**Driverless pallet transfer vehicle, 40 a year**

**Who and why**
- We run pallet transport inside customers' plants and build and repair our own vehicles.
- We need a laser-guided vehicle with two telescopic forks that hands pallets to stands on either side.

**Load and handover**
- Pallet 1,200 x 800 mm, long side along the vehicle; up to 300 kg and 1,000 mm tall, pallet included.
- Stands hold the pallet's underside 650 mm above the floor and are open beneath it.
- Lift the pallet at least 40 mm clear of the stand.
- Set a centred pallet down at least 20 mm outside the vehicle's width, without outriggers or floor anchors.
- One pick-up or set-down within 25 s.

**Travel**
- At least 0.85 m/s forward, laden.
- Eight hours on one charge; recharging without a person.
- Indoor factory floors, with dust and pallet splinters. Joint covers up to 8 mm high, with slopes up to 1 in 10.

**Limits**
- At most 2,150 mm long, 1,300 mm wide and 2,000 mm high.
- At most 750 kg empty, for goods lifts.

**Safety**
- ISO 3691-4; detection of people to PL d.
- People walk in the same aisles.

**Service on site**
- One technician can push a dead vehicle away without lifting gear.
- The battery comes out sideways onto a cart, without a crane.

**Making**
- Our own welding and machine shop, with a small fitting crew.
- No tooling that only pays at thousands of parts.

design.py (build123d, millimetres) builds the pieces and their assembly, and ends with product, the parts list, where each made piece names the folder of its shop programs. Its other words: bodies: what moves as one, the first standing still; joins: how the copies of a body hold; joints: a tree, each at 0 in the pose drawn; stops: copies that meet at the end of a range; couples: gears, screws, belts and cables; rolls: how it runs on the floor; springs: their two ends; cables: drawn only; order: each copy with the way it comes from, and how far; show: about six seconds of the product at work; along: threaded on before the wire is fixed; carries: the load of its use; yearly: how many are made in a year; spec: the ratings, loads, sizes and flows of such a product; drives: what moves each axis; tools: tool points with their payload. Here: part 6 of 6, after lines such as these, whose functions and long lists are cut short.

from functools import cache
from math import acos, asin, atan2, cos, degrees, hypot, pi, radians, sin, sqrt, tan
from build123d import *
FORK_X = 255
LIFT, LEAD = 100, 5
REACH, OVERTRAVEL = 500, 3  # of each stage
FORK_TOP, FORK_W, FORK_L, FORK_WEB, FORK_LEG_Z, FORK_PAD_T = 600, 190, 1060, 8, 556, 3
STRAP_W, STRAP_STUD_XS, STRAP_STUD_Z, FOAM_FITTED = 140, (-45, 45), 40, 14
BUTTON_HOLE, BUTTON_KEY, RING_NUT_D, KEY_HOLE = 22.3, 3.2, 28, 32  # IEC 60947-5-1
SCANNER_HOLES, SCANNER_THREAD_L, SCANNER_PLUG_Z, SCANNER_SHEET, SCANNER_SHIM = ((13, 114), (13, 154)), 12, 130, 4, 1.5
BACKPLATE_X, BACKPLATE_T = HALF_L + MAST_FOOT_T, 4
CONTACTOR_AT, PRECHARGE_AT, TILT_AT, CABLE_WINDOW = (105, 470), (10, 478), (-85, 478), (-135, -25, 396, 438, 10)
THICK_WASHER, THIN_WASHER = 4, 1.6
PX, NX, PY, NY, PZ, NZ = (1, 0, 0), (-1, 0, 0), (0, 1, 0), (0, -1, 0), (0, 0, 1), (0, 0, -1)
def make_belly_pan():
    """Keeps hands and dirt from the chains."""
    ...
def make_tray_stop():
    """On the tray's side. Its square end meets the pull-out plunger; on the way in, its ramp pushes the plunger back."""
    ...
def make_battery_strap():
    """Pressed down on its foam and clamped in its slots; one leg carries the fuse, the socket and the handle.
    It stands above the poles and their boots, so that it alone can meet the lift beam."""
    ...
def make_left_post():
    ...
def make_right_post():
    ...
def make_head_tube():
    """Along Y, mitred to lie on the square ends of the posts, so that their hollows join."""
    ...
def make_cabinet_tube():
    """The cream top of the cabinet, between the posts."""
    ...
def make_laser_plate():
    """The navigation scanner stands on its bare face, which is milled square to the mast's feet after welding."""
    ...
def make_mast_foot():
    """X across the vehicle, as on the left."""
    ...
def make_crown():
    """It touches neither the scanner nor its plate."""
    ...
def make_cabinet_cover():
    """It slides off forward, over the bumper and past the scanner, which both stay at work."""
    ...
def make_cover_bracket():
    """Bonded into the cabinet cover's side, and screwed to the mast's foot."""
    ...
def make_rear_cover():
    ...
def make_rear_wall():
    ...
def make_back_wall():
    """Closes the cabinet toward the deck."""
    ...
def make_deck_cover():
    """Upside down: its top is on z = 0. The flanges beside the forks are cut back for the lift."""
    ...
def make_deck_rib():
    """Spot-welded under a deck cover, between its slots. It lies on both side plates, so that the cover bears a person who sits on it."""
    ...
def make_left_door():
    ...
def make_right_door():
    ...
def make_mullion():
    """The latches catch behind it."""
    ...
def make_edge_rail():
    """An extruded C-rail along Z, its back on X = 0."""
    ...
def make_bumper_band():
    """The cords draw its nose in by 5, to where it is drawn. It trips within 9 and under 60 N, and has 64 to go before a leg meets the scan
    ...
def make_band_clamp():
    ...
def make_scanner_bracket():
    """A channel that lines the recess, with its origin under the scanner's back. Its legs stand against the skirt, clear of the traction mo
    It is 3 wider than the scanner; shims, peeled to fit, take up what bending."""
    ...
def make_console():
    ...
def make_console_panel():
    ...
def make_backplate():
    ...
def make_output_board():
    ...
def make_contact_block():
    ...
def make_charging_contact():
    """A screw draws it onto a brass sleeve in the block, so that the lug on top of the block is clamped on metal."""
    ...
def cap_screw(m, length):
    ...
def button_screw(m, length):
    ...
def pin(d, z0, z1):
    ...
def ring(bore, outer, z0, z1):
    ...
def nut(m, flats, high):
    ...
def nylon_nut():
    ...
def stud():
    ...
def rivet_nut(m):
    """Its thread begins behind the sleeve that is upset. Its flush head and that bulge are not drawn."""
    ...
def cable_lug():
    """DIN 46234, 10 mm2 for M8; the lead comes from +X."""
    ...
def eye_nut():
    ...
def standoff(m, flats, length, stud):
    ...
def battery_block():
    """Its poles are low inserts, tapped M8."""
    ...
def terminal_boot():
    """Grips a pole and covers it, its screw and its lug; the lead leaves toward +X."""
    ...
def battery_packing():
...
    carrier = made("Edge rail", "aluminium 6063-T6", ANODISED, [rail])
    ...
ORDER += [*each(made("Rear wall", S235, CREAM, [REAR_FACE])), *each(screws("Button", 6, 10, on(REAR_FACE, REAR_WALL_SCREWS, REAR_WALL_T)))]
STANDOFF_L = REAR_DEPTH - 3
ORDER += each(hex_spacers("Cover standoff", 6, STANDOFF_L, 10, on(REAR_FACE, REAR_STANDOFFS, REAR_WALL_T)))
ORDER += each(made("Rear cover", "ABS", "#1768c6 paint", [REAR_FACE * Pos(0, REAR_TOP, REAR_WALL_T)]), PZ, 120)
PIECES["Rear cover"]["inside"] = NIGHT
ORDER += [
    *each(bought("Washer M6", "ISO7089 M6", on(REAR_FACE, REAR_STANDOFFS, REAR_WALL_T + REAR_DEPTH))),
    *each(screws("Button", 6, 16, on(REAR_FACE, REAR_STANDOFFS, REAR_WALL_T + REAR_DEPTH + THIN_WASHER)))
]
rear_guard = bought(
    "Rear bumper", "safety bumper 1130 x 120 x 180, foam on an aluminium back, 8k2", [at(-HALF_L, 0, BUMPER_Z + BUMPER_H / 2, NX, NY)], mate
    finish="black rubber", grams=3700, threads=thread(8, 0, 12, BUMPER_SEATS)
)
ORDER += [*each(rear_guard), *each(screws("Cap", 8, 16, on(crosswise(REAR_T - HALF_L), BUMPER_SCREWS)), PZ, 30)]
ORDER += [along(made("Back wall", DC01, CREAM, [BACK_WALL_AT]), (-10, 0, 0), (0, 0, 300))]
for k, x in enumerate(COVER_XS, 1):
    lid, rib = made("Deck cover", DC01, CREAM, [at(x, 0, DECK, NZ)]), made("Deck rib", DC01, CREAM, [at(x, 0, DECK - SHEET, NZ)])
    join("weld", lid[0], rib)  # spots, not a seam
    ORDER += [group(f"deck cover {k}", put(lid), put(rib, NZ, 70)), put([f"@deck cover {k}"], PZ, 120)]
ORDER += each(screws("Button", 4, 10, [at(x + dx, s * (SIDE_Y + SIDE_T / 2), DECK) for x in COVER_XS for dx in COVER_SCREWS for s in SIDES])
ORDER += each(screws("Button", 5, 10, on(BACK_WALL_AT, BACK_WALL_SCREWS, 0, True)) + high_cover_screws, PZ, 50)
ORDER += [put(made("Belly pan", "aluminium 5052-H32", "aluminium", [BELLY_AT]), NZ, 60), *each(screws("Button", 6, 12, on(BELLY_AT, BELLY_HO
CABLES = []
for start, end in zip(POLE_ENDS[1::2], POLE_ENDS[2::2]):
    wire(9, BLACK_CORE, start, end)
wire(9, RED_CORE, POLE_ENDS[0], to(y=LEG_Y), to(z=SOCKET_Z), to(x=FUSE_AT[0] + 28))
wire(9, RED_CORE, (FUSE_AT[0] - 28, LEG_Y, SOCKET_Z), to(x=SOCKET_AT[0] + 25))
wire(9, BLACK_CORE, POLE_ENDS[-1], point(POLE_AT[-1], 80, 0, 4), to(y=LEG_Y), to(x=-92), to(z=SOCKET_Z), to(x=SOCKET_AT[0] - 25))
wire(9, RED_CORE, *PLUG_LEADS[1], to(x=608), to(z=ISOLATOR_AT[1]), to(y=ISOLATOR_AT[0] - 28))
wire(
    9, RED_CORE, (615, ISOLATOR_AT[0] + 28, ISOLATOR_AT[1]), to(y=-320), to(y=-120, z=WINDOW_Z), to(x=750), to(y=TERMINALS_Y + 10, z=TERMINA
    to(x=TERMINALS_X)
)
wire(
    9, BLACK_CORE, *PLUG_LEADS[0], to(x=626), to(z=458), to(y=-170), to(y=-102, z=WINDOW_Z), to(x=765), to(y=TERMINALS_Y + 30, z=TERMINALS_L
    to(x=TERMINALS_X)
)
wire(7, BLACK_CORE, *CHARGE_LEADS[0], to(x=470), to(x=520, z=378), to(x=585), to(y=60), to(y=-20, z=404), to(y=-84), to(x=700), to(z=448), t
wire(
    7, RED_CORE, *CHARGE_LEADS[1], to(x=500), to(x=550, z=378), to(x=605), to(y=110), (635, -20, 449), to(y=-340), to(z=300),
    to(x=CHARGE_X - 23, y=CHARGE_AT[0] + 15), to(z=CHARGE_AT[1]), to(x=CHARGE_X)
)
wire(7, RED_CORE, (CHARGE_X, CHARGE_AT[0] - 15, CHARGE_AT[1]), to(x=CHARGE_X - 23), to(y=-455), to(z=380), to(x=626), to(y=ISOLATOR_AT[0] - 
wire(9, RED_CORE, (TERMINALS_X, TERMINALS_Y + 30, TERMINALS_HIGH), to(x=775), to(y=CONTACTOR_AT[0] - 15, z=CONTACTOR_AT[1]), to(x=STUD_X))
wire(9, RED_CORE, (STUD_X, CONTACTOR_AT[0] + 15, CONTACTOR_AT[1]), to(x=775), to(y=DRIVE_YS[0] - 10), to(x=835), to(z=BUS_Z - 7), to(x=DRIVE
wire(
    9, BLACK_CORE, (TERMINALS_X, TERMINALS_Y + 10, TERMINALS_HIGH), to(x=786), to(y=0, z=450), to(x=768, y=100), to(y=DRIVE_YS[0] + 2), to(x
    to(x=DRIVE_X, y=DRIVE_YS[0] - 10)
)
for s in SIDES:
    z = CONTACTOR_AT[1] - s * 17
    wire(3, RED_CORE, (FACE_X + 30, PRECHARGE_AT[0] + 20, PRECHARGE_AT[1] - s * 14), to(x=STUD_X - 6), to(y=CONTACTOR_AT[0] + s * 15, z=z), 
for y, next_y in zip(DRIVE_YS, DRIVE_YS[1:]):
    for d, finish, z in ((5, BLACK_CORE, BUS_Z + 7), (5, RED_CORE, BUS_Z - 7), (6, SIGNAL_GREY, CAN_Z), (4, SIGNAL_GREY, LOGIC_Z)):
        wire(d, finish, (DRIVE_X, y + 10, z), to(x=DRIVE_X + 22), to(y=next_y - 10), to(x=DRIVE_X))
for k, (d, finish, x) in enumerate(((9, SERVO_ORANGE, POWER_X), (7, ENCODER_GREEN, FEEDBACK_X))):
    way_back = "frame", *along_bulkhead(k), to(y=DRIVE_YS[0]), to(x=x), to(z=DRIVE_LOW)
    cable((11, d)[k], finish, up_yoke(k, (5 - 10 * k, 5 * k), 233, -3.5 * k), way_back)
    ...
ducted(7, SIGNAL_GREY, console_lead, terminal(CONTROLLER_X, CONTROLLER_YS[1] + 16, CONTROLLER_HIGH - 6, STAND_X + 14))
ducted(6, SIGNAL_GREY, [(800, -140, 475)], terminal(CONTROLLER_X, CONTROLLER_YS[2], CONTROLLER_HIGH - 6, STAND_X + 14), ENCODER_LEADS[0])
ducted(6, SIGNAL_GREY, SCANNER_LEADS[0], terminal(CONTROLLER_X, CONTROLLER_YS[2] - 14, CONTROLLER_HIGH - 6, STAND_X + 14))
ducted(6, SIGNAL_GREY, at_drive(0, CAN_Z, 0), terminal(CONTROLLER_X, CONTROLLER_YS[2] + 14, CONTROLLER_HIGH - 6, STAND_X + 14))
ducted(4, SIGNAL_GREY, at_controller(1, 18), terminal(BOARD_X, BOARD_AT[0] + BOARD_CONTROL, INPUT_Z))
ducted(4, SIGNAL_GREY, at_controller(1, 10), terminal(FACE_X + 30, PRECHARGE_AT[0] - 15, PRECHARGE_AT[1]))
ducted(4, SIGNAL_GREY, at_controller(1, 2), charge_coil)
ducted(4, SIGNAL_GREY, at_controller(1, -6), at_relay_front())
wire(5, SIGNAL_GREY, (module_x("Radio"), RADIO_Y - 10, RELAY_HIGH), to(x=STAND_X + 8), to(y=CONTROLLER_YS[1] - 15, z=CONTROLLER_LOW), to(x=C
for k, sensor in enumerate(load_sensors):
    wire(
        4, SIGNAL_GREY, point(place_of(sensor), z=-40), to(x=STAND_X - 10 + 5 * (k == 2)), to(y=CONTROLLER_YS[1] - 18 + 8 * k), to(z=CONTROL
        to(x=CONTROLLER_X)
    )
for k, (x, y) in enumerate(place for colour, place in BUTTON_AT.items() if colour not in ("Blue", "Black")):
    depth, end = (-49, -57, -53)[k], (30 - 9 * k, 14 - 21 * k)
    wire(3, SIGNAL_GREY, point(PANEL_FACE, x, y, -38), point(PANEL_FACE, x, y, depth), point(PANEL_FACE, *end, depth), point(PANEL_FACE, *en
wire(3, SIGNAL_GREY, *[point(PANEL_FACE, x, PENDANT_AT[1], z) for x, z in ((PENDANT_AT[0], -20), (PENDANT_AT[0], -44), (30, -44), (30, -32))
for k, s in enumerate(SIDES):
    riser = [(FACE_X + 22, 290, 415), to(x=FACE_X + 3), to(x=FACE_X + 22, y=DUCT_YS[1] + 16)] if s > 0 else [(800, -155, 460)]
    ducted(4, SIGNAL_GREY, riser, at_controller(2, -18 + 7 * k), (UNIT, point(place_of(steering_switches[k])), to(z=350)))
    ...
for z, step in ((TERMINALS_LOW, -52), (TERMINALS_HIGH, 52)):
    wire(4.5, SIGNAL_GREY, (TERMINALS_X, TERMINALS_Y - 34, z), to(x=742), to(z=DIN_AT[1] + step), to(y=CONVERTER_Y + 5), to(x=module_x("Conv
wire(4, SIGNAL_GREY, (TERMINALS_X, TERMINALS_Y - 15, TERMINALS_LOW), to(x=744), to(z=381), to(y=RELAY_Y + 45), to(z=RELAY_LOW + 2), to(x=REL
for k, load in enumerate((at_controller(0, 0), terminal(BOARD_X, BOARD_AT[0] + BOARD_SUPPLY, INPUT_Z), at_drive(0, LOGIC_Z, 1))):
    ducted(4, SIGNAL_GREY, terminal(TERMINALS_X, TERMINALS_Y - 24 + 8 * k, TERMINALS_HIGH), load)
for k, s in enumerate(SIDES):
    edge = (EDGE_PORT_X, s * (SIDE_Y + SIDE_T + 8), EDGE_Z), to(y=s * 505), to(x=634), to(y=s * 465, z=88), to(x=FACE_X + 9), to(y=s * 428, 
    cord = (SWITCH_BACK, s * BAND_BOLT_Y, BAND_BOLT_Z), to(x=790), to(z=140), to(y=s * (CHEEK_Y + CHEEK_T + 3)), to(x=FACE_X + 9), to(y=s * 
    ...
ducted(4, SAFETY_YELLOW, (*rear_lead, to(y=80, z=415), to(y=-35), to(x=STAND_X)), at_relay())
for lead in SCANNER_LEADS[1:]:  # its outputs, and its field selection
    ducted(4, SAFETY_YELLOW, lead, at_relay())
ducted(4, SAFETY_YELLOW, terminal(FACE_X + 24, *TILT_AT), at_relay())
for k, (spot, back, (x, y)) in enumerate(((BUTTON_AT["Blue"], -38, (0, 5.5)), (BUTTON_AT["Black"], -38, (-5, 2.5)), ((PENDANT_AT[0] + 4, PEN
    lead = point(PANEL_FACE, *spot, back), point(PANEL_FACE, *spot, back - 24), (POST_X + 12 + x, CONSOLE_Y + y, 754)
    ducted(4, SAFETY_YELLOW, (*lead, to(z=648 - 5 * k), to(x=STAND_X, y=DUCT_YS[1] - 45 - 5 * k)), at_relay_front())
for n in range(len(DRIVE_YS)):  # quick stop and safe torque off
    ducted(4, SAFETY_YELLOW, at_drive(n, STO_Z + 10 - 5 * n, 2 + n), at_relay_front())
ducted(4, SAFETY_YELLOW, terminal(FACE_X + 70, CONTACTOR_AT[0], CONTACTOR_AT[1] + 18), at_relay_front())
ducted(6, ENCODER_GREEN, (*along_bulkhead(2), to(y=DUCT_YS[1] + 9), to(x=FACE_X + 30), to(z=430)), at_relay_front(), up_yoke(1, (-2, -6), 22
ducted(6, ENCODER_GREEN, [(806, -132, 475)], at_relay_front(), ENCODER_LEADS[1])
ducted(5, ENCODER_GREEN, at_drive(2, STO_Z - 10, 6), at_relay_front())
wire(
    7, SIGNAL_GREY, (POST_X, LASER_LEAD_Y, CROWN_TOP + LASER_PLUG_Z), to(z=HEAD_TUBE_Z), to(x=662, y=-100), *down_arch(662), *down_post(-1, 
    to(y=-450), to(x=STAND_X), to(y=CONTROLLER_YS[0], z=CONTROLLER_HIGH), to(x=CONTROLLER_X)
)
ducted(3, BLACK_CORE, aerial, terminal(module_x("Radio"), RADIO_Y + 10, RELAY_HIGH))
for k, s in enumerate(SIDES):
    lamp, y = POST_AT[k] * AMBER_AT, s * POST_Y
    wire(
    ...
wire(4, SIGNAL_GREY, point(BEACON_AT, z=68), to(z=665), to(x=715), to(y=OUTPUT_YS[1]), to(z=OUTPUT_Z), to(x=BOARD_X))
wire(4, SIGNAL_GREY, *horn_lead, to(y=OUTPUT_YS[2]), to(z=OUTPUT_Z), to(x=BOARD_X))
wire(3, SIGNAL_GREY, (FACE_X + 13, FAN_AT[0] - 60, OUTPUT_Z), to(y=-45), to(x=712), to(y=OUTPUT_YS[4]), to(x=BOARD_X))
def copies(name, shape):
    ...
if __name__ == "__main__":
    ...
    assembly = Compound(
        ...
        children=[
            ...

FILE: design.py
            *copies("Battery block", battery_block()),  # Battery block
            *copies("Tray stop", make_tray_stop()),  # Tray stop
            *copies("Pole lug", cable_lug()),  # Pole lug
            *copies("Button screw M8x12, nylon patch", button_screw(8, 12)),  # Button screw M8x12, nylon patch
            *copies("Terminal boot", terminal_boot()),  # Terminal boot
            *copies("Pull-out plunger", pull_out_plunger()),  # Pull-out plunger
            *copies("Thin nut M16x1.5", nut(16, 24, 8)),  # Thin nut M16x1.5
            *copies("Battery packing", battery_packing()),  # Battery packing
            *copies("Battery strap", make_battery_strap()),  # Battery strap
            *copies("Battery foam", foam(30, 680, FOAM_FITTED)),  # Battery foam
            *copies("Press-in stud", stud()),  # Press-in stud
            *copies("Main fuse", power_box(32, 24)),  # Main fuse
            *copies("Battery socket", battery_socket()),  # Battery socket
            *copies("Battery plug", battery_plug()),  # Battery plug
            *copies("Battery handle", bow_handle()),  # Battery handle
            *copies("Index plunger", index_plunger()),  # Index plunger
            *copies("Washer M5", ring(5.3, 10, 0, 1)),  # Washer M5
            *copies("Locking nut M5", nylon_nut()),  # Locking nut M5
            *copies("Cable clip", cable_clip()),  # Cable clip
            *copies("Button screw M5x20, nylon patch", button_screw(5, 20)),  # Button screw M5x20, nylon patch
            *copies("Battery isolator", isolator()),  # Battery isolator
            *copies("Horn", power_box(40, 50)),  # Horn
            *copies("Button screw M5x10, nylon patch", button_screw(5, 10)),  # Button screw M5x10, nylon patch
            *copies("Contact block", make_contact_block()),  # Contact block
            *copies("Charging contact", make_charging_contact()),  # Charging contact
            *copies("Cable lug", cable_lug()),  # Cable lug
            *copies("Washer M8", ring(8.4, 16, 0, THIN_WASHER)),  # Washer M8
            *copies("Wide washer M6", ring(6.4, 18, 0, THIN_WASHER)),  # Wide washer M6
            *copies("Cap screw M6x30, nylon patch", cap_screw(6, 30)),  # Cap screw M6x30, nylon patch
            *copies("Backplate", make_backplate()),  # Backplate
            *copies("Backplate edge trim", edge_trim(*CABLE_WINDOW, BACKPLATE_T)),  # Backplate edge trim
            *copies("Servo drive", servo_drive()),  # Servo drive
            *copies("Vehicle controller", controller()),  # Vehicle controller
            *copies("Main contactor", contactor()),  # Main contactor
            *copies("Charging contactor", contactor()),  # Charging contactor
            *copies("Precharge unit", small_case(30)),  # Precharge unit
            *copies("Tilt switch", small_case(24)),  # Tilt switch
            *copies("Wiring duct", wiring_duct()),  # Wiring duct
            *copies("Fan", fan()),  # Fan
            *copies("Fan guard", fan_guard()),  # Fan guard
            *copies("Mounting rail", din_rail()),  # Mounting rail
            *copies("Safety relay", din_module(*MODULES["Safety relay"][:3])),  # Safety relay
            *copies("Radio", din_module(*MODULES["Radio"][:3])),  # Radio
            *copies("Converter", din_module(*MODULES["Converter"][:3])),  # Converter
            *copies("Terminal block", din_module(*MODULES["Terminal block"][:3])),  # Terminal block
            *copies("Board pillar", standoff(3, 5.5, 10, 5)),  # Board pillar
            *copies("Output board", make_output_board()),  # Output board
            *copies("Load sensor", pin(18, -40, 0)),  # Load sensor
            *copies("Load sensor lock nut", nut(18, 24, 4)),  # Load sensor lock nut
            *copies("Button screw M4x8, nylon patch", button_screw(4, 8)),  # Button screw M4x8, nylon patch
            *copies("Button screw M4x6, nylon patch", button_screw(4, 6)),  # Button screw M4x6, nylon patch
            *copies("Button screw M4x30, nylon patch", button_screw(4, 30)),  # Button screw M4x30, nylon patch
            *copies("Button screw M3x8, nylon patch", button_screw(3, 8)),  # Button screw M3x8, nylon patch
            *copies("Right post", make_right_post()),  # Right post
            *copies("Left post", make_left_post()),  # Left post
            *copies("Head tube", make_head_tube()),  # Head tube
            *copies("Cabinet tube", make_cabinet_tube()),  # Cabinet tube
            *copies("Mast foot", make_mast_foot()),  # Mast foot
            *copies("Laser plate", make_laser_plate()),  # Laser plate
            *copies("Crown", make_crown()),  # Crown
            *copies("Navigation scanner", laser_body()),  # Navigation scanner
            *copies("Navigation scanner head", laser_head()),  # Navigation scanner head
            *copies("Navigation scanner plug", laser_plug()),  # Navigation scanner plug
            *copies("Laser dowel", pin(5, 0, 12)),  # Laser dowel
            *copies("Laser diamond pin", diamond_pin()),  # Laser diamond pin
            *copies("Crown spacer", standoff(4, 7, CROWN_SPACER_L, 6)),  # Crown spacer
            *copies("Crown pad", crown_pad()),  # Crown pad
            *copies("Button screw M4x16, nylon patch", button_screw(4, 16)),  # Button screw M4x16, nylon patch
            *copies("Emergency stop button", button(True)),  # Emergency stop button
            *copies("Ring nut", ring(22, RING_NUT_D, -7, 0)),  # Ring nut
            *copies("Blanking plug", blanking_plug()),  # Blanking plug
            *copies("Amber lamp", amber_lamp()),  # Amber lamp
            *copies("Signal lamp pole", beacon_pole()),  # Signal lamp pole
            *copies("Signal lamp body", beacon_tier(110, 0.5)),  # Signal lamp body
            *copies("Signal lamp lens", beacon_tier(55, 5)),  # Signal lamp lens
            *copies("Console", make_console()),  # Console
            *copies("Console panel", make_console_panel()),  # Console panel
            *copies("Insert M3", ring(3, 4, -6, 0)),  # Insert M3
            *copies("Insert M5", ring(5, 6, -8, 0)),  # Insert M5
            *copies("Operator display", display()),  # Operator display
            *copies("Pendant socket", pendant_socket()),  # Pendant socket
            *copies("White start button", button(False)),  # White start button
            *copies("Black key switch", button(False)),  # Black key switch
            *copies("Orange pilot lamp", button(False)),  # Orange pilot lamp
            *copies("Blue reset button", button(False)),  # Blue reset button
            *copies("Red halt button", button(False)),  # Red halt button
            *copies("Radio antenna", antenna()),  # Radio antenna
            *copies("Rivet nut M4", rivet_nut(4)),  # Rivet nut M4
            *copies("Cap screw M5x10, nylon patch", cap_screw(5, 10)),  # Cap screw M5x10, nylon patch
            *copies("Cable bush 20x40", cable_bush(20, 40)),  # Cable bush 20x40
            *copies("Cable bush 24x4", cable_bush(24, 4)),  # Cable bush 24x4
            *copies("Button screw M6x12, nylon patch", button_screw(6, 12)),  # Button screw M6x12, nylon patch
            *copies("Cap screw M10x20, nylon patch", cap_screw(10, 20)),  # Cap screw M10x20, nylon patch
            *copies("Cabinet cover", make_cabinet_cover()),  # Cabinet cover
            *copies("Cover bracket", make_cover_bracket()),  # Cover bracket
            *copies("Insert M6", ring(6, 7, -12, 0)),  # Insert M6
            *copies("Scanner bracket", make_scanner_bracket()),  # Scanner bracket
            *copies("Obstacle scanner", scanner_body()),  # Obstacle scanner
            *copies("Obstacle scanner window", scanner_window()),  # Obstacle scanner window
            *copies("Obstacle scanner plug", scanner_plug()),  # Obstacle scanner plug
            *copies("Scanner shim", ring(5.3, 15, 0, SCANNER_SHIM)),  # Scanner shim
            *copies("Button screw M5x16, nylon patch", button_screw(5, 16)),  # Button screw M5x16, nylon patch
            *copies("Button screw M5x12, nylon patch", button_screw(5, 12)),  # Button screw M5x12, nylon patch
            *copies("Bumper switch", bumper_switch()),  # Bumper switch
            *copies("Cap screw M5x40, nylon patch", cap_screw(5, 40)),  # Cap screw M5x40, nylon patch
            *copies("Bumper band", make_bumper_band()),  # Bumper band
            *copies("Eye nut", eye_nut()),  # Eye nut
            *copies("Button screw M6x16, nylon patch", button_screw(6, 16)),  # Button screw M6x16, nylon patch
            *copies("Band clamp", make_band_clamp()),  # Band clamp
            *copies("Mullion", make_mullion()),  # Mullion
            *copies("Door buffer", foam(20, 30, 17.5)),  # Door buffer
            *copies("Right door", make_right_door()),  # Right door
            *copies("Door latch", latch_housing()),  # Door latch
            *copies("Door latch spindle", latch_spindle()),  # Door latch spindle
            *copies("Latch cam", latch_cam()),  # Latch cam
            *copies("Hinge washer", ring(5.3, 10, 0, 1)),  # Hinge washer
            *copies("Hinge pin", pin(5, 0, 12)),  # Hinge pin
            *copies("Left door", make_left_door()),  # Left door
            *copies("Edge rail", make_edge_rail()),  # Edge rail
            *copies("Contact edge", contact_edge()),  # Contact edge
            *copies("Corner edge", corner_edge()),  # Corner edge
            *copies("Rear wall", make_rear_wall()),  # Rear wall
            *copies("Button screw M6x10, nylon patch", button_screw(6, 10)),  # Button screw M6x10, nylon patch
            *copies("Cover standoff", standoff(6, 10, STANDOFF_L, 10)),  # Cover standoff
            *copies("Rear cover", make_rear_cover()),  # Rear cover
            *copies("Washer M6", ring(6.4, 12, 0, THIN_WASHER)),  # Washer M6
            *copies("Rear bumper", rear_bumper()),  # Rear bumper
            *copies("Deck cover", make_deck_cover()),  # Deck cover
            *copies("Deck rib", make_deck_rib()),  # Deck rib
            *copies("Button screw M4x10, nylon patch", button_screw(4, 10)),  # Button screw M4x10, nylon patch
            *copies("Back wall", make_back_wall()),  # Back wall
            *copies("Belly pan", make_belly_pan()),  # Belly pan
        ]
    )

product = {
    "name": "Laser-guided vehicle (AGV) with twin telescopic forks",
    "yearly": 40,
    "pieces": PIECES,
    "bodies": BODIES,
    "joins": JOINS,
    "joints": JOINTS,
    "stops": STOPS,
    "springs": SPRINGS,
    "couples": COUPLES,
    "drives": [
        {"joint": "traction", "by": traction_motor, "rated": 110, "peak": 150, "speed": 450, "brake": True},
        {"joint": "steering", "by": steering_motor, "rated": 150, "peak": 300, "speed": 45, "brake": True},
        {"joint": "lift", "by": lift_motor, "rated": 8000, "peak": 16000, "speed": 25, "brake": True},
        {"joint": "reach", "by": reach_motor, "rated": 1200, "peak": 2400, "speed": 125, "brake": True},
    ],
    "tools": [{"on": top, "at": [s * FORK_X, 0, FORK_TOP], "payload_kg": kg} for top, s, kg in zip(fork_tops, (1, -1), (121, 179))],
    "rolls": {
        "along": PX,
        "wheels": [
            ["traction", *drive_tyre], ["right rear wheel", "Rear tyre-1"], ["left rear wheel", "Rear tyre-2"], ["right castor wheel", "Castor wheel-1"],
            ["left castor wheel", "Castor wheel-2"]
        ],
        "driven_by": "traction"
    },
    "carries": [{"on": fork_tops, "newtons": 3000}],
    "cables": CABLES,
    "order": ORDER,
    "show": [
        {"move": {"traction": 300}, "seconds": 1},
        {"move": {"reach": -REACH}, "seconds": 1.2},
        {"move": {"lift": LIFT}, "seconds": 1},
        {"move": {"reach": 0}, "seconds": 1.2},
        {"move": {"lift": 0, "steering": 60}, "seconds": 1},
        {"move": {"steering": 0}, "seconds": 0.5},
        {"move": {"traction": 0}, "seconds": 1},
    ],
    "spec": {"size": [1930, 1150, 1740], "grams": 580000, "volts": 48, "watts": 450, "run_hours": 8},
}
